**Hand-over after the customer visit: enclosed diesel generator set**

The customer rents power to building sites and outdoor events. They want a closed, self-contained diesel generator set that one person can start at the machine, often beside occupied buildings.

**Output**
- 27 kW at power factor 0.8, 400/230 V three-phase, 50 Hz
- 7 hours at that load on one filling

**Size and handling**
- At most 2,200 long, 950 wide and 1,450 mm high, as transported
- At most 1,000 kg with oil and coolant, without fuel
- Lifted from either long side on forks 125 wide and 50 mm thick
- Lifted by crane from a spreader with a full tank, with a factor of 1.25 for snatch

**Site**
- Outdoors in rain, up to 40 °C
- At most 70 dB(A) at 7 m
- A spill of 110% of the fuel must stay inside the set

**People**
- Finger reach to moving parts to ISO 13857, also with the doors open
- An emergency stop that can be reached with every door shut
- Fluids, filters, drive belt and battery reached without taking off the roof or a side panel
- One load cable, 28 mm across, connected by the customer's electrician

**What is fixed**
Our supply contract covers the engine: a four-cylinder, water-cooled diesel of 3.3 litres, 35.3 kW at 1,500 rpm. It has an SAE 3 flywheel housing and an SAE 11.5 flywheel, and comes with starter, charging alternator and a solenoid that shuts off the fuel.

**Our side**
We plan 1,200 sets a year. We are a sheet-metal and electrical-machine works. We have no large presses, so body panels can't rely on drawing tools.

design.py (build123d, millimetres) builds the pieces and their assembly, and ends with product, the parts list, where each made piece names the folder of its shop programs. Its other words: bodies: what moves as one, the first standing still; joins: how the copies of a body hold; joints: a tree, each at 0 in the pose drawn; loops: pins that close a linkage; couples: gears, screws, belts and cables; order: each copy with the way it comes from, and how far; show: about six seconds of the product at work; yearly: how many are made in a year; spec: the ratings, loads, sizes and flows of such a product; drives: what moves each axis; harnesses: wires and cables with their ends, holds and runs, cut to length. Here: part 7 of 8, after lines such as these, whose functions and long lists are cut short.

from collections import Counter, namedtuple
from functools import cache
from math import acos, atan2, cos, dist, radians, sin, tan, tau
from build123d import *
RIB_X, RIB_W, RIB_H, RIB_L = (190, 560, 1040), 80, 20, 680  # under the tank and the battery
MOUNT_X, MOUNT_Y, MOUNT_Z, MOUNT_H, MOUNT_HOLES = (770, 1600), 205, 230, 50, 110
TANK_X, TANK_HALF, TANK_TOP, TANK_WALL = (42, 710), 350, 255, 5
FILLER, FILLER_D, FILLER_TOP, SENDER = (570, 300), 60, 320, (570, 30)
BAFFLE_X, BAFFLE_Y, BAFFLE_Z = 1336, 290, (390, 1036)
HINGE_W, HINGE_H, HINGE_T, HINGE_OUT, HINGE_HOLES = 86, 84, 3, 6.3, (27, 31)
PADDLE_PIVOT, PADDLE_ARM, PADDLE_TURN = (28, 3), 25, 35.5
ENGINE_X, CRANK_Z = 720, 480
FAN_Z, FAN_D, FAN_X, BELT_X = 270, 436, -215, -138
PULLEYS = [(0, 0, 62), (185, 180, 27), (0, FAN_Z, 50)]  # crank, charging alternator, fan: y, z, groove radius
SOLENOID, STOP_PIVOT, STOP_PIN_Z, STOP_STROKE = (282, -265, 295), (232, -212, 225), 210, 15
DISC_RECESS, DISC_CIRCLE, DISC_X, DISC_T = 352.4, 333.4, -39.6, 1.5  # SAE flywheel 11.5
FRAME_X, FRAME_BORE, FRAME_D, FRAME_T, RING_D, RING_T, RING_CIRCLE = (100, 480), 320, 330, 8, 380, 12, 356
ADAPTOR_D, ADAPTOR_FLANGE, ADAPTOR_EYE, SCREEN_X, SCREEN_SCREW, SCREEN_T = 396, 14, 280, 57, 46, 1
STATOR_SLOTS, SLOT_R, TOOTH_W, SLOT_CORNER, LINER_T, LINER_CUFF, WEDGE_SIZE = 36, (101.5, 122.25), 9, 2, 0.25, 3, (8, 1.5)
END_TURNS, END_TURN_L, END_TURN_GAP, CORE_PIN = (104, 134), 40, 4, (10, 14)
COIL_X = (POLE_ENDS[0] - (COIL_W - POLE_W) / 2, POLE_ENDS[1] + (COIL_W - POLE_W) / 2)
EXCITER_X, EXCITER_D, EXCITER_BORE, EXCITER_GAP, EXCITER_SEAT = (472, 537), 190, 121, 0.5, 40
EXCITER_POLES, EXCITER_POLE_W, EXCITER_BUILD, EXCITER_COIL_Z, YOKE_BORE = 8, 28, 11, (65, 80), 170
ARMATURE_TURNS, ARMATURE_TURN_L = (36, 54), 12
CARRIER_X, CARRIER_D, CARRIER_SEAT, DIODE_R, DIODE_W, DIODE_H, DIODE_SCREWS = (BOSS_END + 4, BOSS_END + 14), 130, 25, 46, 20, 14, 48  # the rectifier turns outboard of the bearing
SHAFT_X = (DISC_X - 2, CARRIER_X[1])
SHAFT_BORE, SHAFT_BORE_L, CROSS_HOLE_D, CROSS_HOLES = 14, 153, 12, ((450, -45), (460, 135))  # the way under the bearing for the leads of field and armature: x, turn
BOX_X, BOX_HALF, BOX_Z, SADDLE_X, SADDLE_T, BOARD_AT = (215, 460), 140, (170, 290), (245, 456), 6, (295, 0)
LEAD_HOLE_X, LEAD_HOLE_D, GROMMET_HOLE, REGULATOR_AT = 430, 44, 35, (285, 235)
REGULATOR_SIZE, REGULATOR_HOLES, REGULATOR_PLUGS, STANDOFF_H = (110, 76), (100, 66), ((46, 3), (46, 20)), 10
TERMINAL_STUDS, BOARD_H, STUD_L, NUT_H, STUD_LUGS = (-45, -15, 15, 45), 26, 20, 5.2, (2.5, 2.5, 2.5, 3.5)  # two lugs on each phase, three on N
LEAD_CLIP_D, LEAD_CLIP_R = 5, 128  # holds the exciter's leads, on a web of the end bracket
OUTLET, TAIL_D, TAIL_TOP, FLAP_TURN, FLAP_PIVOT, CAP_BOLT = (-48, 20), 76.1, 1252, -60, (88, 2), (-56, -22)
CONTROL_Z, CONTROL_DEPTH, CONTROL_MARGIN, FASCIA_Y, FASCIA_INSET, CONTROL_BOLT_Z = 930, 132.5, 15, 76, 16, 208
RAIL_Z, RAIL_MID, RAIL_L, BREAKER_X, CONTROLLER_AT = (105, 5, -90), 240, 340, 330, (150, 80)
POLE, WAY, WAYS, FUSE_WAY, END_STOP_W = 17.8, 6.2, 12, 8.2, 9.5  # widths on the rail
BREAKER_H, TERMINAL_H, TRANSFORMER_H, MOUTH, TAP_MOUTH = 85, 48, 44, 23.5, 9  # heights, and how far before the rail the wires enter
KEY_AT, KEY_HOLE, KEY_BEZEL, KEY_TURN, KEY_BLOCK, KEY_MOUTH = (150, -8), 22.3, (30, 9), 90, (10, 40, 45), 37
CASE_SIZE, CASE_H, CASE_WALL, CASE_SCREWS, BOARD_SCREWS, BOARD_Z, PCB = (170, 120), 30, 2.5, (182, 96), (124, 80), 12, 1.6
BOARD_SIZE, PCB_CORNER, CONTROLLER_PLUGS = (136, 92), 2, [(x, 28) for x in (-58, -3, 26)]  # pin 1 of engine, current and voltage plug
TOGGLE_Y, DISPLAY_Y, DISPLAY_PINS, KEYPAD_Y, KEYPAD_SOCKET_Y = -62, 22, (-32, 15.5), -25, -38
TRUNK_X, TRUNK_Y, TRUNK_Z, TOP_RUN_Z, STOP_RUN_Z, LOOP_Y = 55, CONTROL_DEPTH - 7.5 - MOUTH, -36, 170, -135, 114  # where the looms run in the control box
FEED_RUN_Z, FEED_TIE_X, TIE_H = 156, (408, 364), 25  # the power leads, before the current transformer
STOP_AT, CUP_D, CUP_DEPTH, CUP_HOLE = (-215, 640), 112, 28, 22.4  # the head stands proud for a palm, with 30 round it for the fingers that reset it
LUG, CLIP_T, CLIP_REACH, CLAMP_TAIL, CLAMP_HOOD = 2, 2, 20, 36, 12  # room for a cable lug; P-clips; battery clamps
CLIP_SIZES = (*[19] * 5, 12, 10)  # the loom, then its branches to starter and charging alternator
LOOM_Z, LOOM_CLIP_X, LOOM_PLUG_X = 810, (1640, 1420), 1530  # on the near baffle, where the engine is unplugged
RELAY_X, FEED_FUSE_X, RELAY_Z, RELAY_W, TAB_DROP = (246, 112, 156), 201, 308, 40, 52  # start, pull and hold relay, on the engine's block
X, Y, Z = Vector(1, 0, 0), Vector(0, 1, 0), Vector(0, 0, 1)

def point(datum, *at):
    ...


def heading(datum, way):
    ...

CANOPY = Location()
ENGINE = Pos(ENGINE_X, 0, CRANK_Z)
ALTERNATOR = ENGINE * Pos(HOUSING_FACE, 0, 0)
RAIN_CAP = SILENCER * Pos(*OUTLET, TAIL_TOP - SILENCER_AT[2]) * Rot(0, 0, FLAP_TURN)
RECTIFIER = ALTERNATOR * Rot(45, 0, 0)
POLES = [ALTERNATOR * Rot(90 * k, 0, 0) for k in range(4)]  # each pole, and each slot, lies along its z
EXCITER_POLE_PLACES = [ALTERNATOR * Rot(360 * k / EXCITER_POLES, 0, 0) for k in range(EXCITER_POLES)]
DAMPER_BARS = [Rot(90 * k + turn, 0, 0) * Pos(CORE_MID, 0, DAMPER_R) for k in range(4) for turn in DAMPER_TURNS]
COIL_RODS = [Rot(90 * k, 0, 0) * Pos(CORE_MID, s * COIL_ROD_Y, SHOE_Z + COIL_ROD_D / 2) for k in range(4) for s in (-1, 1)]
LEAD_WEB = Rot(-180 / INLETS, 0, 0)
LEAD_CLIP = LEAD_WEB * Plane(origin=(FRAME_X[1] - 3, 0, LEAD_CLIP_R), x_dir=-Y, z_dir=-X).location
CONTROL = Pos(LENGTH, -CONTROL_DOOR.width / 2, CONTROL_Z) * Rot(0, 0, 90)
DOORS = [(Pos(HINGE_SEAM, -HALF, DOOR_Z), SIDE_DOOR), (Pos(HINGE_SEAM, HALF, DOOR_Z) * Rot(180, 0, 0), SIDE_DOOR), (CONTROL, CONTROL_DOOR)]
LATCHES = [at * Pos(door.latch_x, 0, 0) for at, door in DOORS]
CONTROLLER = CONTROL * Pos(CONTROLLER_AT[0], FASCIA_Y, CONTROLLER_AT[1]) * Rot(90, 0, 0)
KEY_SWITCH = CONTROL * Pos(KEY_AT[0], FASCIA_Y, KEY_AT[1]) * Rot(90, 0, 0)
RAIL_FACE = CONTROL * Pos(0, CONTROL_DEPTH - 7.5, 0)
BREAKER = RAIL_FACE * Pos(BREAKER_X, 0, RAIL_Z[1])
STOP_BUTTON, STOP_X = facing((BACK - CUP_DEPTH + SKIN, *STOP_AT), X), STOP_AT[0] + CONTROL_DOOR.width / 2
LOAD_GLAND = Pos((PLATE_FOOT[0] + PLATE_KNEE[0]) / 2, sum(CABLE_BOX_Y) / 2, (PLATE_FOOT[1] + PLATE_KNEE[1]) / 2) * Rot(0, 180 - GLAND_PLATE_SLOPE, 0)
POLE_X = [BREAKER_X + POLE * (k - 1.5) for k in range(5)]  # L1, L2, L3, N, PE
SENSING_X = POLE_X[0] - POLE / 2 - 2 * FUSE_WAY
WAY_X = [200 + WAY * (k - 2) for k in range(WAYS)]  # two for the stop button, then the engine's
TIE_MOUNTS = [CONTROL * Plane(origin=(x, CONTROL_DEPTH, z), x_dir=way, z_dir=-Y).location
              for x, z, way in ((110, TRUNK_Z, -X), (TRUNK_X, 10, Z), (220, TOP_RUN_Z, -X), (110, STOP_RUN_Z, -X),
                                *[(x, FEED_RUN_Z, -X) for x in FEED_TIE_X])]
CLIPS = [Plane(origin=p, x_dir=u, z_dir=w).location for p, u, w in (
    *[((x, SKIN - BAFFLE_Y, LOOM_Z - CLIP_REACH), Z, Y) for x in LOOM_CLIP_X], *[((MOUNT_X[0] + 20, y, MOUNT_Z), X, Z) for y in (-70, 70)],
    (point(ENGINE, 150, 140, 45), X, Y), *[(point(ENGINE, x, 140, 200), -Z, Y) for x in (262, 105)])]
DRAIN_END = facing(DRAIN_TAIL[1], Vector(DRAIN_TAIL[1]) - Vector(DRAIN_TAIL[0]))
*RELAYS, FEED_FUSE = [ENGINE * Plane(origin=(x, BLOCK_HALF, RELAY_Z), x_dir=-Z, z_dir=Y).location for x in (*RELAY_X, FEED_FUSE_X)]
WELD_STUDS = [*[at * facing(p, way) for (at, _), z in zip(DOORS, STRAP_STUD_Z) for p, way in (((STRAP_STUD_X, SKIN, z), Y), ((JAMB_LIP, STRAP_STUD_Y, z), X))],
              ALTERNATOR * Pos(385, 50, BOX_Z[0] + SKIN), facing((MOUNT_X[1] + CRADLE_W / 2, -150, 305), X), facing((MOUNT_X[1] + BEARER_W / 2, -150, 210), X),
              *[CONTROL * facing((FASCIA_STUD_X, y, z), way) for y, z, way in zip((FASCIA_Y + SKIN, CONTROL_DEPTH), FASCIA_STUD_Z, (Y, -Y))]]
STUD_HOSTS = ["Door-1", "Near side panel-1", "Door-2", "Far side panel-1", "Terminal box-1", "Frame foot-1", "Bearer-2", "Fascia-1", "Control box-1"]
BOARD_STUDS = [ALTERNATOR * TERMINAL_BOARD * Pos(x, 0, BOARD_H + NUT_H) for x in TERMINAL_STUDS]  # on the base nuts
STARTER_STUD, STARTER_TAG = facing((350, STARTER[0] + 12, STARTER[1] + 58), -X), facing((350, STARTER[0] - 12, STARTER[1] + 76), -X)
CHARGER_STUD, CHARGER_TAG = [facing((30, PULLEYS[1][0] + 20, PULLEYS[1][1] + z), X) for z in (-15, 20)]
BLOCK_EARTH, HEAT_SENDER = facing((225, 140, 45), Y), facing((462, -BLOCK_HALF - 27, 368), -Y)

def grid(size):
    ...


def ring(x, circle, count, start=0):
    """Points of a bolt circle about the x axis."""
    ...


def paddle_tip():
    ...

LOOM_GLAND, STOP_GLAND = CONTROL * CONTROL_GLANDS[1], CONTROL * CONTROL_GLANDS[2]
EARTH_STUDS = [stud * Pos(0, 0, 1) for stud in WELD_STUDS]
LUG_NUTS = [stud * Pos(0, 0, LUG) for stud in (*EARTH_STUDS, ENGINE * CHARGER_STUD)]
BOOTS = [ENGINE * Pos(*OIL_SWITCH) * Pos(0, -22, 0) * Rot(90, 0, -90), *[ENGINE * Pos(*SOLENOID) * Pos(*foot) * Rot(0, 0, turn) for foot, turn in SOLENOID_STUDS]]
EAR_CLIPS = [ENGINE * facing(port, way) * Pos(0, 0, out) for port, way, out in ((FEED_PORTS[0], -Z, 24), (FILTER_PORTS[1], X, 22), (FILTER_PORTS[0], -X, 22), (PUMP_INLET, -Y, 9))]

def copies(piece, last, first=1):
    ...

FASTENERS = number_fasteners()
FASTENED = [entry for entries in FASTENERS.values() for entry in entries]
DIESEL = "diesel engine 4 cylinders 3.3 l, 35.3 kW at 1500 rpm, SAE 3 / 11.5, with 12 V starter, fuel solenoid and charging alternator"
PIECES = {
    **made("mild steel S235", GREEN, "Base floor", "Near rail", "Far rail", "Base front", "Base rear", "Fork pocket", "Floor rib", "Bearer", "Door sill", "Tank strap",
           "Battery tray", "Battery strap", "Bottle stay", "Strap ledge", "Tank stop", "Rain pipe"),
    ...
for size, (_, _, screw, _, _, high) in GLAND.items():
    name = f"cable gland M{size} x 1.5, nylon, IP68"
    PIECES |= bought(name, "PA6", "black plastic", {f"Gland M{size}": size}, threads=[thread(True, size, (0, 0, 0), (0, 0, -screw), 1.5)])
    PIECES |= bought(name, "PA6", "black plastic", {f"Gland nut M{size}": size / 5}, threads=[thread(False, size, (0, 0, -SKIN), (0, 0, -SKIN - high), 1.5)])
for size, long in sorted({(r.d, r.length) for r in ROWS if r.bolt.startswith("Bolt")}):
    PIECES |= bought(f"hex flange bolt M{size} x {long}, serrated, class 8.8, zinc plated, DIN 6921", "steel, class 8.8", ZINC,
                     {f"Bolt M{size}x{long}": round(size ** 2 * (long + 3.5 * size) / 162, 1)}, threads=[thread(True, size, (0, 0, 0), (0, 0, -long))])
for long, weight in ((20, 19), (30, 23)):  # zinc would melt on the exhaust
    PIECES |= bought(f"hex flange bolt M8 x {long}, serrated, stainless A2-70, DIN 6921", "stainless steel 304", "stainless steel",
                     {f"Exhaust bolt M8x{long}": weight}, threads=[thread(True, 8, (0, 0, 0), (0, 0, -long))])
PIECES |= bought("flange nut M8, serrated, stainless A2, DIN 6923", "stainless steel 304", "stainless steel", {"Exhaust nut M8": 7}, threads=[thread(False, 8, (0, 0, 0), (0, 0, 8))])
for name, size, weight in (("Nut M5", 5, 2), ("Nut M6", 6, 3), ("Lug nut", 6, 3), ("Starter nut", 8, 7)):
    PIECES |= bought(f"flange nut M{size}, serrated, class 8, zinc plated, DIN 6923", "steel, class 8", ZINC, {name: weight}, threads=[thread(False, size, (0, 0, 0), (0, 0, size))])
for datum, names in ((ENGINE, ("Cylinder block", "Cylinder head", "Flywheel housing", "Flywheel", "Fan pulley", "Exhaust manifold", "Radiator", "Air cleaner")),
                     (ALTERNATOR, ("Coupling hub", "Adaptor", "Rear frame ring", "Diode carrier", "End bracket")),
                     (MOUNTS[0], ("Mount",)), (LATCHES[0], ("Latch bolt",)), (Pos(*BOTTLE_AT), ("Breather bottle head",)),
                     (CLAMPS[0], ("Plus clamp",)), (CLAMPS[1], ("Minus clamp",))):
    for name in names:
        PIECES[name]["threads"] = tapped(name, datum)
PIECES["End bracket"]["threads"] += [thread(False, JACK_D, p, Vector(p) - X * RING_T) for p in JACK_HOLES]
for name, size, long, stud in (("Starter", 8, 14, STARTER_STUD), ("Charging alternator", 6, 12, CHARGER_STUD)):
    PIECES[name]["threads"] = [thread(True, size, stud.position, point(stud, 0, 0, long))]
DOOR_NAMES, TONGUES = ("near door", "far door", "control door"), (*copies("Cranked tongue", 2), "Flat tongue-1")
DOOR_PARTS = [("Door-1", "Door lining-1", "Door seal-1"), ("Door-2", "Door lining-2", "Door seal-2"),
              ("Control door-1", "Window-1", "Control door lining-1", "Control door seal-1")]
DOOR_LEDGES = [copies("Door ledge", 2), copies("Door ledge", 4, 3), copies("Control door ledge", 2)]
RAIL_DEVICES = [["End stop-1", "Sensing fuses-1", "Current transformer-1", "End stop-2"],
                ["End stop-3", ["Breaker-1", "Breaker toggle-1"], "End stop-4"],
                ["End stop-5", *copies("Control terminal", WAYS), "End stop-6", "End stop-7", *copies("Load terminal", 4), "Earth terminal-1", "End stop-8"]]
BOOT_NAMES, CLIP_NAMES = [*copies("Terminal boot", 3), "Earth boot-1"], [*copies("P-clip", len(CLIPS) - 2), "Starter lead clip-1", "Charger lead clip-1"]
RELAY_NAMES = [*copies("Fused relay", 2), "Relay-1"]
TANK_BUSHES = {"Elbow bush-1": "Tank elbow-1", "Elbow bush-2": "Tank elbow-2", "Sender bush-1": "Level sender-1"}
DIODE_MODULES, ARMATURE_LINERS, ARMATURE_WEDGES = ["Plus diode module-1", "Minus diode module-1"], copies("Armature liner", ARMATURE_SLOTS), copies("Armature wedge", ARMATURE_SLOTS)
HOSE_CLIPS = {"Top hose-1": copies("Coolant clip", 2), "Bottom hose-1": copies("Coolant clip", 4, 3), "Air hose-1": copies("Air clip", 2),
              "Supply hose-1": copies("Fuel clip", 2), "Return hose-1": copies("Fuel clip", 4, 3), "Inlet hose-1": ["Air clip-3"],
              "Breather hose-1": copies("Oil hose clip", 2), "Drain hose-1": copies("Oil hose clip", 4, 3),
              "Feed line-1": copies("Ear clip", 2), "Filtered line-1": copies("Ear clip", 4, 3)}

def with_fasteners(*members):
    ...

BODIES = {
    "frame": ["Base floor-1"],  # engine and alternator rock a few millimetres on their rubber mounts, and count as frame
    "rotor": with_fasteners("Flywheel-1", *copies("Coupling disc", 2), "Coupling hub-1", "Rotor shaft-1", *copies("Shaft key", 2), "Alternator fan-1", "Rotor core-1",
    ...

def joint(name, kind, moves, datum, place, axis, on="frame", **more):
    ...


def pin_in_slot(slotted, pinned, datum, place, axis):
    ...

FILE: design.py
JOINTS = [
    joint("crank", "hinge", "rotor", ALTERNATOR, (0, 0, 0), X),
    joint("fan", "hinge", "fan", ENGINE, (BELT_X, 0, FAN_Z), X),
    joint("charger", "hinge", "charger", ENGINE, (BELT_X, *PULLEYS[1][:2]), X),
    joint("fuel solenoid", "slide", "plunger", ENGINE, SOLENOID, Z, range=[0, STOP_STROKE]),
    joint("stop lever", "hinge", "stop lever", ENGINE, STOP_PIVOT, -X),
    joint("rain flap", "hinge", "rain flap", RAIN_CAP, (FLAP_PIVOT[0], 0, FLAP_PIVOT[1]), Y, range=[0, 40], holds_by="load"),
    joint("breaker", "hinge", "toggle", BREAKER, (0, TOGGLE_Y, 0), -X, range=[0, 60], holds_by=["Breaker toggle-1", "Breaker-1"]),
    joint("emergency stop", "slide", "stop button", STOP_BUTTON, (0, 0, 39), -Z, range=[0, 5], holds_by=["Stop button head-1", "Stop button body-1"]),
    joint("key switch", "hinge", "key", KEY_SWITCH, (0, 0, 0), -Z, range=[0, KEY_TURN], holds_by=["Key switch lock-1", "Key switch head-1"]),
]
LOOPS = [pin_in_slot("plunger", "stop lever", ENGINE, (*SOLENOID[:2], STOP_PIN_Z), X)]
for n, (name, parts, tongue, (datum, _), place) in enumerate(zip(DOOR_NAMES, DOOR_PARTS, TONGUES, DOORS, LATCHES), 1):
    latch, bolt = name.replace("door", "latch"), name.replace("door", "bolt")
    BODIES[name] = with_fasteners(*parts, *DOOR_LEDGES[n - 1], *copies("Hinge door leaf", 2 * n, 2 * n - 1), f"Latch dish-{n}", f"Latch gasket-{n}", f"Lock barrel-{n}",
                                  *copies("Nut M5", 4 * n, 4 * n - 3))
    BODIES[latch], BODIES[bolt] = [f"Latch paddle-{n}"], with_fasteners(f"Latch bolt-{n}", tongue)
    JOINTS += [joint(name, "hinge", name, datum, (0, -HINGE_OUT, 0), -Z, range=[0, 180], after={latch: PADDLE_TURN}, holds_by="hand"),
               joint(latch, "hinge", latch, place, (*PADDLE_PIVOT, 0), Z, on=name, range=[0, PADDLE_TURN], holds_by="hand"),
               joint(bolt, "slide", bolt, place, (*paddle_tip(), 0), -X, on=name)]
    LOOPS.append(pin_in_slot(bolt, latch, place, (*paddle_tip(), 0), Z))


# ---------------------------------------------------------------- the product: order of assembly
def put(names, way, travel=60):
    return [{"put": [names] if isinstance(names, str) else names, "from": [round(v, 6) for v in way], "travel": travel}]


def laid(name, how):
    return [{"put": [name], "in_place": how}]


def bolted(*seams, only=None):
    """The bolts of the seams, or of one row of each, and their loose nuts."""
    steps = []
    for seam in seams:
        for r, screws, loose in FASTENERS[seam] if only is None else [FASTENERS[seam][only]]:
            way = heading(r.seats[0], Z)
            steps += put(screws, way, r.length + 2) + (put(loose, -way, r.length) if loose and not r.host else [])
    return steps


def led(names, *moves):
    return [{"put": [names] if isinstance(names, str) else names, "path": [[round(v, 3) for v in move] for move in moves]}]


def bolted_from_side(seam, side):
    """Bolts with no straight way in: each comes from side(seat), then goes down its hole."""
    return [step for r, screws, _ in FASTENERS[seam] for seat, screw in zip(r.seats, screws)
            for step in led(screw, heading(seat, Z) * (r.length + 2), side(seat.position))]


def radially(seat):
    return Vector(0, seat.Y, seat.Z - CRANK_Z)


def bolted_through_windows(seam):
    """Each screw, with its washer, enters by a window of the adaptor and goes round the fan's rim to its hole."""
    (_, screws, _), = FASTENERS[seam]
    stations = [Vector(p) for p in ring(0, DISC_CIRCLE, 2 * len(screws))]
    half, steps = len(screws), []
    for k, screw in enumerate(screws):
        window = min((1, half - 1, half + 1, 2 * half - 1), key=lambda n: abs(n - 2 * k))
        way = stations[2 * k:window + 1] if window > 2 * k else stations[window:2 * k + 1][::-1]
        steps += [{"group": screw, "steps": [{"put": [screw]}, *put(f"Disc washer-{k + 1}", -X, 30)]}]
        steps += led(f"@{screw}", X * (SCREEN_X - DISC_X), *[b - a for a, b in zip(way, way[1:])], Y * (way[-1].Y / 2))
    return steps


def clipped(numbers, *way_out):
    """Each clip is closed round its loom, then bolted down."""
    return [step for n in numbers for name in (CLIP_NAMES[n - 1], *FASTENERS["clips"][n - 1][1]) for step in led(name, heading(CLIPS[n - 1], Z) * 55, *way_out)]

def begin(first):
    """Starts with a piece, presses or welds its nuts in and welds its earth studs on."""  # a lug's nut comes off again for its lead
    return [{"put": [first]}, *[step for r, _, names in FASTENED if r.host == first and names for step in put(names, heading(r.seats[0], -Z), 6)],
            *[step for n, (host, stud) in enumerate(zip(STUD_HOSTS, WELD_STUDS), 1) if host == first
              for piece in ("Earth stud", "Lug nut") for step in put(f"{piece}-{n}", heading(stud, Z), 15)]]


def fit(first, way, travel, *steps):
    """Builds a sub-assembly on a piece, aside, then brings it in."""
    return [{"group": first, "steps": sum(steps, begin(first))}, *put(f"@{first}", way, travel)]


def hoses(*names):
    """The large clips are opened and closed round their hose; the small ones hang on their stubs already."""
    return [step for name in names for step in sum((laid(clip, "opened") for clip in HOSE_CLIPS.get(name, []) if clip.startswith(("Air", "Coolant"))), laid(name, "threaded"))]


def door_steps(k):
    n, (door, *glued), inward, back = k + 1, DOOR_PARTS[k], heading(DOORS[k][0], Y), heading(DOORS[k][0], -X)
    latch = [f"{piece}-{n}" for piece in ("Latch dish", "Latch gasket", "Lock barrel", "Latch paddle", "Latch bolt")]
    return [*fit(door, -inward, 120, *[put(name, inward) for name in (DOOR_LEDGES[k], *glued)], led(latch, -inward * 20, back * 14, -inward * 40),
                 put(copies("Nut M5", 4 * n, 4 * n - 3), inward, 15)),
            *[step for h in (2 * n - 1, 2 * n) for step in put([f"Hinge {piece}-{h}" for piece in ("post leaf", "door leaf", "pin")], -inward)],
            *bolted("hinge door", "hinge post", only=k), *led(TONGUES[k], back * 30, inward * 4), *bolted("tongue", only=k)]


def side_steps(k):
    side, out, n = ("Near", "Far")[k], (-Y, Y)[k], k + 1
    front, rear = [put([f"Eye doubler-{m}", f"Panel foot-{m}"], -out) for m in (2 * n - 1, 2 * n)]
    inlet = [] if k else [put(copies("Grille", 10), out, 20), fit("Near inlet baffle-1", -out, 150, put("Baffle lining-1", out, 120)), bolted("baffle front")]
    return [*fit(f"{side} side panel-1", out, 150, front, put(f"Side lining-{n}", -out)), *bolted("side skirt", "corner post", only=k),
            *fit(f"{side} grille panel-1", out, 150, rear, *inlet),
            *bolted("mid skirt", "post foot", "grille skirt", "panel feet", only=k)]


WOUND_ROTOR = fit("Rotor core-1", X, 470, put("Damper plate-1", -X), put("Damper plate-2", X), put(copies("Damper bar", len(DAMPER_BARS)), X, 280),
                  put(copies("Coil rod", len(COIL_RODS)), X, 310), *[laid(f"{piece}-{n}", "wound") for piece in ("Pole insulation", "Field coil") for n in range(1, 5)],
                  put(copies("Pole wedge", 4), X, 280))
WOUND_STATOR = fit("Stator core-1", -X, 380, put(copies("Slot liner", STATOR_SLOTS), X, 270), laid("Stator winding-1", "wound"), put(copies("Slot wedge", STATOR_SLOTS), X, 320))
WOUND_ARMATURE = fit("Exciter rotor-1", X, 150, put(ARMATURE_LINERS, X, 70), laid("Exciter armature winding-1", "wound"), put(ARMATURE_WEDGES, X, 80))
WOUND_EXCITER = fit("Exciter stator-1", -X, 120, put(copies("Exciter magnet", 2), X, 70), *[laid(name, "wound") for piece in ("Exciter pole insulation", "Exciter coil") for name in copies(piece, EXCITER_POLES)])
ROTOR_STEPS = fit("Rotor shaft-1", -X, 620, put(copies("Shaft key", 2), Z), WOUND_ROTOR,
                  put("Alternator fan-1", -X, 130), put("Coupling hub-1", -X, 80), put("Coupling disc-2", -X), put("Coupling disc-1", -X), put("Pressure plate-1", -X), bolted("hub"),
                  WOUND_ARMATURE, put(["Bearing inner ring-1", "Bearing outer ring-1"], X), put("Bearing circlip-1", X, 20))
# The alternator is built whole, its rotor lowered into the upright stator; it comes to the engine with card shims in its air gap
ALTERNATOR_STEPS = fit("Stator frame-1", X, 80, put("Front frame ring-1", -X), put("Rear frame ring-1", X), fit("Frame foot-1", -Z, 120), put(copies("Box saddle", 2), Z),
                       fit("Terminal box-1", Z, 60, put(copies("Standoff", 4), -Y, 15)), WOUND_STATOR, put("Core pin-1", Y, 20), put("Lead grommet-1", Z, 20),
                       put("Adaptor-1", -X), bolted_from_side("frame front", radially), put("Regulator board-1", Y, 60), bolted("regulator"),
                       put("Terminal board-1", Z, 140), bolted("terminal board"), put(copies("Base nut", 4), Z, 140),
                       put("Gland M40-1", Y), put("Gland nut M40-1", -Y, 20), put(copies("Terminal nut", 4), Z, 20), ROTOR_STEPS,
                       fit("End bracket-1", X, 160, put("Bearing O-ring-1", -X, 20), WOUND_EXCITER, put("Exciter lead clip-1", -X, 20), bolted("lead clip")),
                       put("Inlet screen-1", X, 150), bolted("frame rear"),
                       fit("Diode carrier-1", X, 30, put(DIODE_MODULES, X), bolted("diodes")), put("Diode cap-1", X), bolted("diode cap"))
POWER_UNIT_STEPS = [
    {"put": [*[f"{name}-1" for name, piece in PIECES.items() if piece.get("bought") == DIESEL], "Data plate-2"]},
    *put([*RELAY_NAMES, "Feed fuse holder-1"], Y, 30), *bolted("relays"),
    *ALTERNATOR_STEPS, *bolted_from_side("housing", radially), *bolted_through_windows("discs"),
    *put("Outlet screen-1", Y, 100), *put("Outlet screen-2", -Y, 100), *bolted("screens"),
    *[step for n, out in ((1, -Y), (2, Y)) for step in fit(f"Engine foot-{n}", out, 150, put(f"Foot gusset-{n}", out, 100), put(f"Radiator arm-{n}", out),
                                                        fit(f"Filter shelf-{n}", Z, 60))],
    *bolted("engine feet"), *put(["Fuel filter head-1", "Fuel filter-1"], -Y), *put("Overflow bottle-1", Y),
    *bolted_from_side("filter", lambda seat: Y * seat.Y + Z * 60),
    *put(["Cooling fan-1", "Fan centre-1"], -X), *bolted("fan"), *fit("Radiator-1", -X, 150, fit("Fan shroud-1", X, 80), bolted("shroud")), *bolted("radiator"),
    *fit("Near fan guard-1", -Y, 450), *fit("Far fan guard-1", Y, 450), *bolted("fan guard", "guard lap"),
    *put(copies("Overflow clip", 2), Y, 30), *bolted("overflow clips"),
    {"put": ["Pulley guard-1"], "path": [[0, 0, -130]]}, *bolted("pulley guard"), *put("Radiator stay-1", Z, 120), *bolted("radiator stay"),
    *put("Exhaust gasket-1", Z), *put(["Exhaust flex-1", "Flex sleeve-1", *copies("Sleeve clip", 2)], Z), *bolted("riser"),
    {"group": "shield", "steps": begin("Heat shield-1") + put("Shield stay-1", X)}, *led("@shield", Z * 55, -Y * 250), *bolted("shield", "shield stay"),
    *fit("Cleaner bracket-1", Z, 300, put(copies("Bracket gusset", 2), X - Z), put(["Air cleaner-1", "Air filter element-1"], Z), bolted("cleaner")), *bolted("cleaner bracket"),
    *put("Oil hose clip-1", -Y, 25), *put("Oil hose clip-3", -Y, 25), *[step for n, clip in enumerate(EAR_CLIPS, 1) for step in put(f"Ear clip-{n}", heading(clip, Z), 20)],
    *hoses("Top hose-1", "Bottom hose-1", "Inlet hose-1", "Air hose-1", "Overflow hose-1", "Feed line-1", "Filtered line-1", "Drain hose-1"),
    *put("Oil hose clip-4", heading(DRAIN_END, Z), 20), *put("Hose plug-1", heading(DRAIN_END, Z), 30),
]
CONTROL_STEPS = [
    *begin("Control box-1"), *put("Control box side-1", -Y), *put("Control box side-2", Y), *put("Seal frame-1", X),
    *put(["Gland M40-2", "Gland M25-1"], -X), *led("Gland nut M40-2", X * 20, -Y * 30 - Z * 30, X * 120), *led("Gland nut M25-1", X * 20, Z * 30, X * 120),
    *put("Gland M16-1", -Z), *put("Gland nut M16-1", Z, 20),
    *led(copies("Tie mount", len(TIE_MOUNTS)), X * 20, -Z * 15, X * 120),
    *[step for n, (devices, screws) in enumerate(zip(RAIL_DEVICES, ((2, 1), (4, 3), (8, 5))), 1)
      for step in fit(f"DIN rail-{n}", X, 150, *[put(device, Y, RAIL_L) for device in devices], put(copies("End stop screw", *screws), X, 20))],  # their feet also snap on
    *bolted("rails"), *put(copies("Fascia spacer", 4), X, 140), *bolted("spacers"),
    *fit("Fascia-1", X, 120, fit("Controller case-1", X, 60, put("Keypad-1", X), fit("Controller board-1", -X, 60, put("Display-1", X)), bolted("controller board")),
         bolted("controller"), put(["Key switch head-1", "Key switch lock-1"], X, 30), put("Key switch nut-1", -X, 20), put("Key switch contacts-1", -X, 20)),
    *bolted("fascia"), *put("Load cover-1", X), *bolted("load cover"),
]
CABLE_BOX_STEPS = fit("Cable box-1", -X, 140, put("Cable box floor-1", -Z), put("Gland plate-1", X, 80), put("Gland M40-3", heading(LOAD_GLAND, Z)),
                      led("Gland nut M40-3", heading(LOAD_GLAND, -Z) * 20, Z * 90), put("Gland plug-1", heading(LOAD_GLAND, Z), 30))
ORDER = [
    *begin("Base floor-1"), *put(["Drain boss-1", "Rain pipe-1"], -Z, 200), *fit("Near rail-1", -Y, 60), *fit("Bearer-1", Y, 80), *fit("Bearer-2", Y, 80), *fit("Far rail-1", Y, 80),
    *fit("Base rear-1", X, 80), *fit("Base front-1", -X, 160, fit("Strap ledge-1", X, 60)),
    *put(copies("Fork pocket", 4) + copies("Floor rib", len(RIB_X)), -Z), *put(copies("Door sill", 2), Z), *fit("Battery tray-1", Z, 250),
    *put(copies("Bottle stay", 2), Z, 250), *bolted("earth"), *put("Drain ring-1", -Z, 20), *put("Drain plug-1", -Z, 20),
    *fit("Tank stop-1", Y, 60), *fit("Tank stop-2", -Y, 60), *bolted("base front", "base rear", "tank stops"),  # bolts through the tray's wall are set with sealant
    *fit("Fuel tank-1", Z, 200, put("Filler neck-1", Z), put(list(TANK_BUSHES), Z, 20), put(copies("Tank elbow", 2), Z, 170), put("Level sender-1", Z, 170), put("Fuel cap-1", Z)),
    *put(copies("Tank strap", 2), Z), *bolted("tank straps"), *put(copies("Mount", 4), Z), *bolted("mount base"),
    *put(["Breather bottle head-1", "Breather bottle-1"], Z, 200), *bolted("bottle"),
    *put("Battery-1", Z, 250), *put("Battery strap-1", Z, 200), *bolted("battery"),
    {"group": "power unit", "steps": POWER_UNIT_STEPS}, *put("@power unit", Z, 300),
    *bolted_from_side("mount top", lambda seat: X * 200 + Z * 20 if seat.X < MOUNT_X[1] else Y * seat.Y),
    *[step for n, way in enumerate((-Z, X, -Z, X), 1) for step in put(f"Fuel clip-{n}", way, 25)], *put("Oil hose clip-2", Z, 25),
    *hoses("Supply hose-1", "Return hose-1", "Breather hose-1"), *laid("Hose tie-1", "tied"), *laid("Hose tie-2", "tied"),
    *put("Plus clamp-1", Z), *bolted("posts", only=0), *put("Post cover-1", Z, 30), *[step for name, way in zip(BOOT_NAMES, (-Y, Z, Z, Z)) for step in put(name, way, 15)],
    *clipped((3, 4), -X * 850), *clipped((5, 6, 7)), *bolted("block earth"), *put("Starter nut-1", -X, 20), *put(f"Lug nut-{len(LUG_NUTS)}", X, 20),  # on the engine's loom, which is laid now
    *fit("Bulkhead-1", -X + Z, 100, put("Radiator seal-1", X)), *bolted("duct floor"),
    *fit("Silencer shell-1", Z, 950, put("Silencer baffle-1", -Z, 170), put("Silencer baffle-2", Z, 220), put("Silencer bottom-1", -Z), put("Silencer foot-1", -Z), put("Tank shield-1", -X, 150),
         fit("Silencer top-1", Z, 100, put("Tail pipe-1", Z, 100)), put("Exhaust pipe-1", Z, 560), put("Silencer stay-1", Z), put("Exhaust flange-1", X)),
    *put("Exhaust gasket-2", Z, 80), *put("Stay sleeve-1", -X, 10), *put("Stay washer-1", -X, 10),
    *bolted("silencer foot", "silencer stay", "exhaust joint"), *laid("Exhaust lagging-1", "wound"),
    *laid("Silencer lagging-1", "wound"), *[step for clip in copies("Lagging clip", 2) + copies("Silencer band", 2) for step in laid(clip, "opened")],
    *put("Slot cover-1", Z, 90), *bolted("slot cover"),
    *fit("Front frame-1", -X, 100, put("Vent guard-1", X)), *bolted("front skirt", "corner skirt"), *side_steps(0), *side_steps(1),
    *fit("Rear panel-1", X, 250, put("Button cup-1", -X), put(["Stop button body-1", "Stop button head-1"], X),
         put("Stop button contacts-1", -X), door_steps(2), [{"group": "control box", "steps": CONTROL_STEPS}], led("@control box", Y * 12, -X * 80), bolted("control box"),
         CABLE_BOX_STEPS, bolted("cable box")),
    *bolted("rear skirt", "rear corner", "baffle rear"), *put("Terminal lid-1", Z, 140), *bolted("terminal lid"),
    *clipped((1, 2), Z * 450), *put("Filter hatch-1", Y - X, 20), *bolted("filter hatch"),
    *fit("Rear hatch-1", X, 60, put("Rear lining-1", -X)), *bolted("rear hatch"), *put("Minus clamp-1", Z), *bolted("posts", only=1),
    *put("Belt cover-1", Y, 450), *bolted("belt cover"), *door_steps(0), *door_steps(1),
    *fit("Near door header-1", Y, 100), *fit("Far door header-1", -Y, 100), *bolted("headers"),
    *fit("Lifting strut-1", Z, 60, fit("Strut end-1", -Y, 20), fit("Strut end-2", Y, 20)),
    *fit("Roof-1", Z, 150, put(["Roof lining-1", "Rear roof lining-1"], -Z), put("Blind grommet-1", Z)), *bolted("roof front", "roof side", "roof rear", "roof top"),
    *put(copies("Lifting eye", 2), -Y), *put(copies("Lifting eye", 4, 3), Y), *bolted("front eyes", "rear eyes"),
    *fit("Service hatch-1", Y, 150, put("Far inlet baffle-1", -Y), led("Baffle lining-2", Y * 10, Z * 700), put(copies("Grille", 20, 11), Y, 20)), *bolted("service hatch"),
    *fit("Front cover-1", -X, 60, put(copies("Lining retainer", 2), X), put(copies("Blind rivet", 6), -X, 15), put("Cover lining-1", X)), *bolted("cover"),
    *put(["Rain cap clamp-1", "Rain cap pivot-1", "Rain flap-1"], Z), *bolted("rain cap"),
]


# ---------------------------------------------------------------- the product: wiring
# 400/230 V, 55 A, from the stator: "Stator leads", terminal board, "Power leads", current transformer, breaker, "Load link", load terminals.
# 96 V, from a tap of phase U, feeds the regulator, which gives the exciter's field 1.5 A at full load by "Exciter leads" and "Exciter link".
# On the rotor, 11 A: exciter armature, "Rotor leads" through the shaft to the two diode modules and back, four poles joined by "Field link".
# 12 V, from the battery (300 A in cranking) and the charging alternator (25 A): "Battery plus" and "Battery minus" to the starter and the block.
# "Engine loom" keeps the heavy currents on the engine: a relay with its own slow 30 A fuse feeds the starter's solenoid (40 A as it pulls in, then 12 A),
# another the fuel solenoid's pull coil (40 A for a second, which loses 0.6 V in 6 mm2), and a third its hold coil.
# A 5 A fuse feeds the controls by a plug pair, "Engine lead", the control terminals and "Panel loom": key switch, controller and, behind the stop button
# ("Stop leads"), the relays' coils and the hold coil. With the key off, nothing draws on the battery.
# The controller reads oil pressure, heat, fuel level and charge, amps ("Current leads"), volts and speed ("Sensing link" from the breaker's line side, 2 A fuses, "Voltage leads").
# "Neutral link" earths the star point; "Door strap", "Fascia strap" and "Frame strap" bond the side doors, the fascia and the sprung unit.
# The serrated flanges of the bolts bond the panels to the base.
# A wire's amps are those of running on a balanced load; the peaks of starting last seconds and are left out
def spot(datum, x=0, y=0, z=0):
    return [round(v, 2) for v in point(datum, x, y, z)]


def way_of(vector):
    return [round(v, 4) for v in vector]


def end(on, by, datum, out, **more):
    return {"on": on, "by": by, "at": spot(datum, 0, 0, 0), "out": way_of(out), **more}


def lug(on, d, stud, out):
    return end(on, f"ring M{d}", stud, out, row=way_of(heading(stud, Z)))


def boot(on, n):
    return end(on, "ring M5", BOOTS[n - 1] * Pos(20, 0, 9), heading(BOOTS[n - 1], X), drawn=BOOT_NAMES[n - 1])


def tabs(on, place, pitch):
    return end(on, "spade 6.3", place * Pos(TAB_DROP, 0, 14), -Z, pitch=pitch, row=way_of(X))


def mouth(x, rail, z):
    return RAIL_FACE * Pos(x, -MOUTH, RAIL_Z[rail] + z)


def cage(on, x, rail, height, side, pitch=None):
    """Ferrules in the upper (1) or lower (-1) terminals of a device; two wires share a twin ferrule."""
    return end(on, "ferrule", mouth(x, rail, side * (height / 2 - 8)), side * Z, **({"pitch": pitch, "row": way_of(heading(CONTROL, X))} if pitch else {}))


def brazed(on, datum, place, out, **more):
    return end(on, "weld", datum * Pos(*place), heading(datum, out), **more)


def plug(board, n):
    return {"board": f"{board} board-1", "ref": f"J{n}"}


def breakout(datum, place, along):
    return {"at": spot(datum, *place), "along": way_of(heading(datum, along))}


def tied(n, d=12):
    """A bundle d across, on a tie mount."""
    return {"tie": f"Tie mount-{n}", "at": spot(TIE_MOUNTS[n - 1], 0, 0, TIE_H + d / 2), "along": way_of(heading(TIE_MOUNTS[n - 1], X))}


def dressed(datum, *via, **more):
    """Bent by hand along the points, which give its length."""
    return {"via": [spot(datum, *v) if isinstance(v, tuple) else v for v in via], "dressed": True, **more}


def service_loop(n, pins, top):
    """The way down into a plug of the controller; its slack lets the fascia be drawn forward."""
    x, z = CONTROLLER_AT[0] + CONTROLLER_PLUGS[n - 1][0] + 5.08 * (pins - 1) / 2, CONTROLLER_AT[1] + CONTROLLER_PLUGS[n - 1][1]
    return (x, LOOP_Y, top), (x, LOOP_Y, z)


def in_clip(name, place, d):
    """The clip is closed round the laid bundle, then bolted down."""
    return {"by": name, "at": spot(place, CLIP_REACH, 0, CLIP_T + d / 2), "along": way_of(heading(place, Y)), "after": name}


def on_drain_hose(place, along):
    return {"tie": "Drain hose-1", **breakout(ENGINE, place, along)}


def in_gland(name, datum, depth):
    return {"by": name, "at": spot(datum, 0, 0, depth), "along": way_of(heading(datum, Z))}


def lead(name, after, wire, first, last, *run):
    return {"name": name, "after": after, "ends": {"a": first, "b": last}, "runs": [["a", *run, "b"]], "wires": [[wire[0], "a.1", "b.1", *wire[1:]]]}


def leads(name, after, first, last, run, *wires, **holds):
    """Wires (net, pin, pin, size, amps) that run together from end a to end b."""
    return {"name": name, "after": after, "ends": {"a": first, "b": last}, "holds": holds, "runs": [run],
            "wires": [[net, f"a.{a}", f"b.{b}", *rest] for net, a, b, *rest in wires]}


def coil_links(kind, poles, after, face, coil_ends, reach, wire, amps):
    """Joins like coils finish to finish and start to start, so that their poles alternate."""
    links = []
    for n in range(1, len(poles)):
        y, z = coil_ends["finish" if n % 2 else "start"]
        bow = [spot(poles[n - 1] * Rot(k * 180 / len(poles), 0, 0), face - reach, y, z) for k in range(3)]
        links.append(leads(f"{kind} link {n}", after, *[brazed(f"{kind} coil-{k}", poles[k - 1], (face, y, z), -X) for k in (n, n + 1)],
                           dressed(CANOPY, "a", 0, *bow, "b"), (f"{kind.upper()}{n}", 1, 1, wire, amps)))
    return links


def covered(cover, *via):
    return {"via": list(via), "cover": cover}


def on_set(places):
    """Ends and holds that are made fast once the wired control box stands on the set."""
    return {name: {**place, "after": "@Rear panel-1"} for name, place in places.items()}


LOOM_WIRES = [("+12V", "fuse.2", "1 mm2 red", 2), ("0V", "earth.1", "1 mm2 black", 1), ("RUN", "hold relay.1", "1 mm2 pink", 1.5),
              ("START_COIL", "start relay.3", "0.75 mm2 white", 0.2), ("PULL_COIL", "pull relay.3", "0.75 mm2 orange", 0.2), ("HOLD_COIL", "hold relay.3", "0.75 mm2 yellow", 0.2),
              ("OIL", "oil.1", "0.75 mm2 brown", 0.1), ("HEAT", "heat.1", "0.75 mm2 blue", 0.1), ("FUEL", "level.1", "0.75 mm2 violet", 0.1), ("CHARGE", "lamp.1", "0.75 mm2 grey", 0.2)]
RELAY_ENDS = ("start relay", "pull relay", "hold relay")  # tabs: feed, coil plus, coil minus, load
LOOM_PLUG = Pos(LOOM_PLUG_X, 16 - BAFFLE_Y, LOOM_Z)
LOOM_CLIPS = {f"clip {n}": in_clip(*clip) for n, clip in enumerate(zip(CLIP_NAMES, CLIPS, CLIP_SIZES), 1)}
PANEL_NETS = ["CONTROL", "0V", "START_COIL", "PULL_COIL", "HOLD_COIL", "RUN", "OIL", "HEAT", "FUEL", "CHARGE"]  # the controller's engine plug
POWER_WIRES = [("L1", "brown"), ("L2", "black"), ("L3", "grey"), ("N", "blue")]
CONDUIT, POWER_WIRE, EARTH_WIRE, ON_BENCH, ON_BASE = "grey conduit 14", "16 mm2 silicone 600 V", "16 mm2 green-yellow", "Fascia spacer-1", BOOT_NAMES[-1]
BREAKER_CAGE, TERMINAL_CAGE = BREAKER_H / 2 - 8, TERMINAL_H / 2 - 8
ROTOR_WIRE, EXCITER_FACE, EXCITER_LEAD_X = "1.5 mm2 silicone", EXCITER_X[0] - EXCITER_BUILD, EXCITER_X[0] - EXCITER_BUILD / 2
DIODES, DIODE_TAG_X, STATOR_LEAD_X = [RECTIFIER * Rot(turn, 0, 0) for turn in (0, 180)], CARRIER_X[1] + DIODE_H - 4, LEAD_HOLE_X - 4
FIELD_HOLE, ARMATURE_HOLE = [ALTERNATOR * Rot(turn, 0, 0) * Pos(x, 0, 0) for x, turn in CROSS_HOLES]
FIELD_ENDS, EXCITER_ENDS = {"start": (25, 40), "finish": (-25, 56)}, {"start": (10, 68), "finish": (-10, 77)}  # on each coil's end face
ALTERNATOR_WIRING = [
    {"name": "Rotor leads", "after": "@Exciter rotor-1",
     "ends": {"armature": brazed("Exciter armature winding-1", ARMATURE_HOLE, (0, 0, ARMATURE_TURNS[0]), -Z, pitch=3.5, row=way_of(heading(ARMATURE_HOLE, Y))),
              **{name: brazed(f"Field coil-{pole}", POLES[pole - 1], (COIL_X[1], s * 30, 42), X) for name, pole, s in (("first", 1, 1), ("last", 4, -1))},
              **{name: end(module, "solder", datum * Pos(DIODE_TAG_X, 0, DIODE_R - DIODE_W / 2), heading(datum, -Z), pitch=6, row=way_of(heading(datum, Y)), after="@Diode carrier-1")
                 for name, module, datum in zip(("plus", "minus"), DIODE_MODULES, DIODES)}},
     "holds": {"field": {"by": "glue", "on": "Rotor shaft-1", **breakout(FIELD_HOLE, (0, 0, 20), -Z)},  # silicone beds the sleeves in the shaft
               "in": breakout(ALTERNATOR, (EXCITER_X[0] + 8, 0, 0), X), "out": {"by": "glue", "on": "Rotor shaft-1", **breakout(ALTERNATOR, (SHAFT_X[1] - 8, 0, 0), X)}},
     "runs": [*[dressed(FIELD_HOLE, name, 0, (1, s * 6, 44), "field") for name, s in (("first", -1), ("last", 1))],
              dressed(FIELD_HOLE, "field", 0, (0, 0, 0), "in", cover="sleeve"), dressed(ARMATURE_HOLE, "armature", 0, (0, 0, 0), "in", cover="sleeve"),
              dressed(ALTERNATOR, "in", 0, "out", cover="sleeve"), *[["out", 52, name] for name in ("plus", "minus")]],
     "wires": [*[[f"EX{k}", f"armature.{k}", f"{name}.{k}", "1 mm2 silicone white", 6.5] for name in ("plus", "minus") for k in (1, 2, 3)],
               ["FIELD+", "plus.4", "first.1", f"{ROTOR_WIRE} red", 11], ["FIELD-", "minus.4", "last.1", f"{ROTOR_WIRE} black", 11]]},
    *coil_links("Field", POLES, "Pole wedge-1", COIL_X[0], FIELD_ENDS, 12, f"{ROTOR_WIRE} white", 11),  # the starts of coils 1 and 4 are led along their poles to the rectifier
    *coil_links("Exciter", EXCITER_POLE_PLACES, f"Exciter coil-{EXCITER_POLES}", EXCITER_FACE, EXCITER_ENDS, 9, "0.5 mm2 silicone white", 1.5),
    {"name": "Stator leads", "after": "Gland nut M40-1",
     "ends": {"winding": brazed("Stator winding-1", ALTERNATOR, (STATOR_LEAD_X, 0, END_TURNS[1]), Z,
                                pins={net: spot(ALTERNATOR, STATOR_LEAD_X + x, y, END_TURNS[1])
                                      for net, (x, y) in zip(("L1", "L2", "L3", "N", "TAP", "STAR"), [*grid((7, 7)), (0, -9), (0, 9)])}),
              **{net: lug("Terminal board-1", 6, stud, -Y) for (net, _), stud in zip(POWER_WIRES, BOARD_STUDS)}, "regulator": {**plug("Regulator", 1), "fitted_in_place": True}},
     "holds": {"crown": breakout(ALTERNATOR, (STATOR_LEAD_X, 0, 190), Z)},
     "runs": [dressed(ALTERNATOR, "winding", 0, "crown"),
              *[dressed(ALTERNATOR, "crown", 0, (STATOR_LEAD_X, 0, 252 - 8 * k), (STATOR_LEAD_X, 8 * k - 74, 240 - 8 * k), (BOARD_AT[0] + x, 8 * k - 74, 205), net)
                for k, ((net, _), x) in enumerate(zip(POWER_WIRES, TERMINAL_STUDS))],
              dressed(ALTERNATOR, "crown", 0, (STATOR_LEAD_X, 0, 240), (REGULATOR_AT[0] + REGULATOR_PLUGS[0][0], -20, 240), "regulator", cover="sleeve")],
     "wires": [*[[net, f"winding.{net}", f"{net}.1", f"10 mm2 silicone 600 V {colour}", 0 if net == "N" else 55] for net, colour in POWER_WIRES],
               ["TAP", "winding.TAP", "regulator.1", "1 mm2 silicone 600 V brown", 1], ["N", "winding.STAR", "regulator.3", "1 mm2 silicone 600 V blue", 1]]},
    {"name": "Exciter leads", "after": f"Exciter coil-{EXCITER_POLES}",
     "ends": {**{name: brazed(f"Exciter coil-{k}", EXCITER_POLE_PLACES[k - 1], (EXCITER_LEAD_X, 0, EXCITER_COIL_Z[1]), Z) for name, k in (("first", 1), ("last", EXCITER_POLES))},
              "regulator": {**plug("Regulator", 2), "fitted_in_place": True, "after": "@End bracket-1"}},
     "holds": {"pair": {"by": "glue", "on": "Exciter stator-1", **breakout(ALTERNATOR * LEAD_WEB, (EXCITER_LEAD_X + 2, -CLIP_REACH, 96), Z)},
               "clip": in_clip("Exciter lead clip-1", ALTERNATOR * LEAD_CLIP, LEAD_CLIP_D)},
     "runs": [*[dressed(EXCITER_POLE_PLACES[k], name, 0, (EXCITER_LEAD_X, 0, 89), "pair") for name, k in (("first", 0), ("last", -1))],
              dressed(ALTERNATOR * LEAD_WEB, "pair", 0, "clip", cover="sleeve"),
              dressed(ALTERNATOR, "clip", 0, spot(ALTERNATOR * LEAD_WEB, FRAME_X[1] - 9, -CLIP_REACH, 146), (LEAD_HOLE_X + 9, 0, 146), (LEAD_HOLE_X + 9, 0, 268),
                      (REGULATOR_AT[0] + REGULATOR_PLUGS[1][0], -50, 262), "regulator", cover="sleeve")],
     "wires": [["F+", "first.1", "regulator.2", "0.75 mm2 silicone red", 1.5], ["F-", "last.1", "regulator.1", "0.75 mm2 silicone black", 1.5]]},
    lead("Neutral link", "Gland nut M40-1", ["N>PE", "10 mm2 silicone green-yellow"], lug("Terminal board-1", 6, BOARD_STUDS[3], X + Y * 0.5),
         lug("Earth stud-5", 6, EARTH_STUDS[4], -Y - X * 0.5), 63),
]

CONTROL_WIRING = [
    {"name": "Panel loom", "after": ON_BENCH,
     "ends": {**{f"X{n}": cage(f"Control terminal-{n}", x, 2, TERMINAL_H, 1) for n, x in enumerate(WAY_X, 1)}, "controller": plug("Controller", 1),
              **{name: end("Key switch contacts-1", "ferrule", KEY_SWITCH * Pos(0, s * (KEY_BLOCK[1] / 2 - 6), -KEY_MOUTH), s * Z) for name, s in (("key in", -1), ("key out", 1))}},
     "holds": {"tie 1": tied(1), "tie 2": tied(2), "side": breakout(CONTROL, (TRUNK_X, TRUNK_Y, 40), Z), "key": breakout(CONTROL, (KEY_AT[0] - 32, LOOP_Y, KEY_AT[1]), X),
               **{f"low {n}": breakout(CONTROL, (x, TRUNK_Y, TRUNK_Z), X) for n, x in enumerate((WAY_X[0] - 18, WAY_X[WAYS // 2] - 18), 1)}},
     "runs": [dressed(CONTROL, "low 2", 0, "low 1", 0, "tie 1", 0, (TRUNK_X, TRUNK_Y, TRUNK_Z), "tie 2", 0, "side", cover="ties"),
              dressed(CONTROL, "side", 0, (TRUNK_X, TRUNK_Y, TOP_RUN_Z), *service_loop(1, 10, TOP_RUN_Z), "controller", cover="spiral"),
              dressed(CONTROL, "side", 0, (TRUNK_X + 12, LOOP_Y, 80), (90, LOOP_Y, 80), (90, LOOP_Y, KEY_AT[1]), "key", cover="sleeve"),
              *[dressed(CONTROL, "key", 0, *[(KEY_AT[0] + x, LOOP_Y, KEY_AT[1] + s * z) for x, z in ((-22, 0), (-22, 40), (0, 40))], name) for name, s in (("key in", -1), ("key out", 1))],
              *[dressed(CONTROL, f"low {1 + 2 * k // WAYS}", 0, (x, TRUNK_Y, TRUNK_Z), f"X{k + 1}") for k, x in enumerate(WAY_X)]],
     "wires": [["+12V", "X3.1", "key in.1", "1 mm2 red", 2], ["CONTROL", "key out.1", "X1.1", "0.75 mm2 red", 1.5], ["CONTROL", "key out.1", "controller.1", "0.75 mm2 red", 0.5],
               ["RUN", "X2.1", "X5.1", "0.75 mm2 pink", 1.5],
               *[[net, f"X{n}.1", f"controller.{PANEL_NETS.index(net) + 1}", f"0.75 mm2 {wire.split()[-1]}", 0.5] for n, (net, _, wire, _) in enumerate(LOOM_WIRES[1:], 4)]]},
    *[leads(f"Sensing link {net}", ON_BENCH, end("Breaker-1", "ferrule", RAIL_FACE * Pos(x, -TAP_MOUTH, RAIL_Z[1] + BREAKER_CAGE), Z),
            cage("Sensing fuses-1", fuse, 0, TERMINAL_H, -1), dressed(RAIL_FACE, "a", 0, (x, -TAP_MOUTH, z), (fuse + 12, -TAP_MOUTH, z), (fuse, -MOUTH, z), "b"),
            (net, 1, 1, f"1.5 mm2 silicone 600 V {colour}", 0.01))
      for k, ((net, colour), x) in enumerate(zip(POWER_WIRES, POLE_X)) for fuse, z in [(SENSING_X + FUSE_WAY * (k - 1.5), RAIL_Z[1] + BREAKER_H / 2 + 11 + 4 * k)]],
    leads("Current leads", ON_BENCH, end("Current transformer-1", "ferrule", RAIL_FACE * Pos(POLE_X[1], -6, RAIL_Z[0] + TRANSFORMER_H / 2 - 5), Z, pitch=WAY, row=[0, 1, 0]),
          plug("Controller", 2), dressed(CONTROL, "a", 0, (POLE_X[1], LOOP_Y + 5, TOP_RUN_Z), "tie", 0, *service_loop(2, 4, TOP_RUN_Z), "b", cover="twisted"),
          *[(net, n, n, f"1 mm2 {colour}", 0.9) for n, (net, (_, colour)) in enumerate(zip(("CT1", "CT2", "CT3", "MID"), POWER_WIRES), 1)], tie=tied(3)),
    leads("Voltage leads", ON_BENCH, cage("Sensing fuses-1", SENSING_X, 0, TERMINAL_H, 1, FUSE_WAY), plug("Controller", 3),
          dressed(CONTROL, "a", 0, (SENSING_X, TRUNK_Y, 156), (240, LOOP_Y, 152), *service_loop(3, 7, 152), "b", cover="ties"),
          *[(net, n, 2 * n - 1, f"0.75 mm2 600 V {colour}", 0.01) for n, (net, (_, colour)) in enumerate(zip(("V1", "V2", "V3", "N"), POWER_WIRES), 1)]),
    leads("Stop leads", ON_BENCH, cage("Control terminal-1", sum(WAY_X[:2]) / 2, 2, TERMINAL_H, -1, WAY),
          end("Stop button contacts-1", "ferrule", STOP_BUTTON * Pos(0, 0, -47), -X, pitch=10, row=[0, 1, 0], after="@control box"),
          dressed(CONTROL, "a", 0, (sum(WAY_X[:2]) / 2, TRUNK_Y, STOP_RUN_Z), "tie", 0, (STOP_X, LOOP_Y, STOP_RUN_Z), "gland",
                  0, (STOP_X, LOOP_Y, STOP_AT[1] - CONTROL_Z), "b", cover="sleeve"),
          ("CONTROL", 1, 1, "0.75 mm2 red", 1.5), ("RUN", 2, 2, "0.75 mm2 pink", 1.5), tie=tied(4), gland=in_gland("Gland M16-1", STOP_GLAND, 12)),
    {"name": "Keypad tail", "after": "@Controller board-1",
     "ends": {"a": end("Keypad-1", "lead", CONTROLLER * Pos(0, KEYPAD_Y, CASE_H), -X, row=[0, 1, 0]), "b": plug("Controller", 4)},
     "runs": [dressed(CONTROLLER, "a", 0, (0, KEYPAD_Y, 21), (0, -53, 21), (0, -53, BOARD_Z - PCB - 1), "b")],
     "cables": [{"kind": "FFC 5-way 1.0 pitch", "from": "a", "to": "b"}]},
]
HARNESSES = [
    *ALTERNATOR_WIRING, *CONTROL_WIRING,

    {"name": "Engine lead", "after": ON_BENCH,
     "ends": {"box": end("Control terminal-7", "ferrule", mouth(sum(WAY_X[6:8]) / 2, 2, -TERMINAL_H / 2), -Z,
                         pins={str(n): spot(mouth(x, 2, -TERMINAL_H / 2)) for n, x in enumerate(WAY_X[2:], 1)}),
              **on_set({"plug": {"by": "Deutsch 12", "at": spot(LOOM_PLUG), "out": way_of(X), "row": way_of(Z), "mates": "Engine loom.plug"}})},
     "holds": {"gland": in_gland("Gland M25-1", LOOM_GLAND, 15), "clip": LOOM_CLIPS["clip 1"]},
     "runs": [covered("ties", "box", 210, spot(CONTROL, 130, 98, -168), "gland"), covered(CONDUIT, "gland", 222, "clip", 85, "plug")],
     "wires": [[net, f"box.{n}", f"plug.{n}", *size] for n, (net, _, *size) in enumerate(LOOM_WIRES, 1)]},
    {"name": "Engine loom", "after": ON_BASE,
     "ends": {"plug": {"by": "Deutsch 12", "at": spot(LOOM_PLUG), "out": way_of(-X), "row": way_of(Z), "mates": "Engine lead.plug"},
              "oil": boot("Oil pressure switch-1", 1), "pull": boot("Stop solenoid-1", 2), "hold": boot("Stop solenoid-1", 3), "common": boot("Stop solenoid-1", 4),
              "fuse": tabs("Feed fuse holder-1", FEED_FUSE, 14), **{name: tabs(relay, place, RELAY_W / 4) for name, relay, place in zip(RELAY_ENDS, RELAY_NAMES, RELAYS)},
              "level": end("Level sender-1", "Superseal 2", Pos(*SENDER, TANK_TOP + 14), Z, row=[0, 1, 0]),
              "earth": lug("Cylinder block-1", 8, ENGINE * BLOCK_EARTH, Z), "feed": lug("Starter-1", 8, ENGINE * STARTER_STUD, Z),
              "start": end("Starter-1", "spade 6.3", ENGINE * STARTER_TAG, -X), "heat": end("Cylinder head-1", "spade 6.3", ENGINE * HEAT_SENDER, -Y),
              "charge": lug("Charging alternator-1", 6, ENGINE * CHARGER_STUD, -Y), "lamp": end("Charging alternator-1", "spade 6.3", ENGINE * CHARGER_TAG, X)},
     "holds": {**{name: clip for name, clip in LOOM_CLIPS.items() if name != "clip 1"}, "pump side": on_drain_hose((455, -205, 98), -Z),
               "tie": on_drain_hose((469, -202.5, -90), -Z), "last tie": on_drain_hose((439, -202.5, -181), Vector(-0.6, 0, -0.8)),
               "solenoid": {"at": [1066, -256, 822], "along": [0.2, 0.1, -1]},
               "tank": {"at": [810, 0, 241], "along": [0, 1, 0]}, "starter side": {"at": [890, 156, 605], "along": [0, 0, 1]}},
     "runs": [covered(CONDUIT, "plug", 85, "clip 2"),
              dressed(CANOPY, "clip 2", 0, (1378, -277, LOOM_Z), (1322, -222, 806), (1303, -215, 748), (1278, -210, 704), (1238, -208, 662), (1175, -205, 620), "pump side", cover=CONDUIT),
              covered(CONDUIT, "pump side", 190, "tie", 100, "last tie"),
              dressed(CANOPY, "last tie", 0, (1120, -198, 275), (1000, -180, 294), (927, -170, 274), (815, -140, 245), "clip 3", cover=CONDUIT),
              covered(CONDUIT, "clip 3", 71, "tank", 71, "clip 4", 380, [830, 160, 280], [885, 175, 400], "clip 5", 81, "starter side"),
              covered("sleeve", "solenoid", 335, [1099, -225, 662], [1140, -207, 562], "pump side"),
              ["pull", 80, "solenoid"], ["hold", 90, "solenoid"], ["common", 56, "solenoid"],
              covered("sleeve", "oil", 240, [1124, -185, 500], [1150, -205, 470], "pump side"),
              covered("sleeve", "tank", 285, [720, 25, 290], [610, 30, 320], "level"),
              *[covered("sleeve", start, length, name) for start, length, name in (
                  ("starter side", 102, "earth"), ("starter side", 135, "fuse"), ("starter side", 118, "clip 6"), ("clip 6", 145, "feed"), ("clip 6", 112, "start"),
                  ("starter side", 96, "clip 7"), ("clip 7", 100, "charge"), ("clip 7", 102, "lamp"),
                  ("starter side", 160, "start relay"), ("starter side", 150, "pull relay"), ("starter side", 135, "hold relay"))],
              covered("sleeve", "heat", 320, [1196, -172, 815], [1203, -158, 740], [1194, -182, 650], "pump side")],
     "wires": [*[[net, f"plug.{n}", *rest] for n, (net, *rest) in enumerate(LOOM_WIRES, 1)],
               ["BAT", "charge.1", "feed.1", "6 mm2 red", 25], ["BAT", "feed.1", "fuse.1", "2.5 mm2 red", 2],
               ["BAT", "feed.1", "start relay.1", "6 mm2 red", 12], ["START", "start relay.4", "start.1", "6 mm2 white", 12],
               ["BAT", "charge.1", "pull relay.1", "6 mm2 red"], ["PULL", "pull relay.4", "pull.1", "6 mm2 orange"], ["HOLD", "hold relay.4", "hold.1", "0.75 mm2 red", 1],
               *[["RUN", a, b, "0.75 mm2 pink", 0.5] for a, b in (("hold relay.1", "pull relay.2"), ("pull relay.2", "hold relay.2"), ("hold relay.2", "start relay.2"))],
               ["0V", "common.1", "earth.1", "6 mm2 black", 1], ["0V", "level.2", "earth.1", "0.75 mm2 black", 0.1]]},
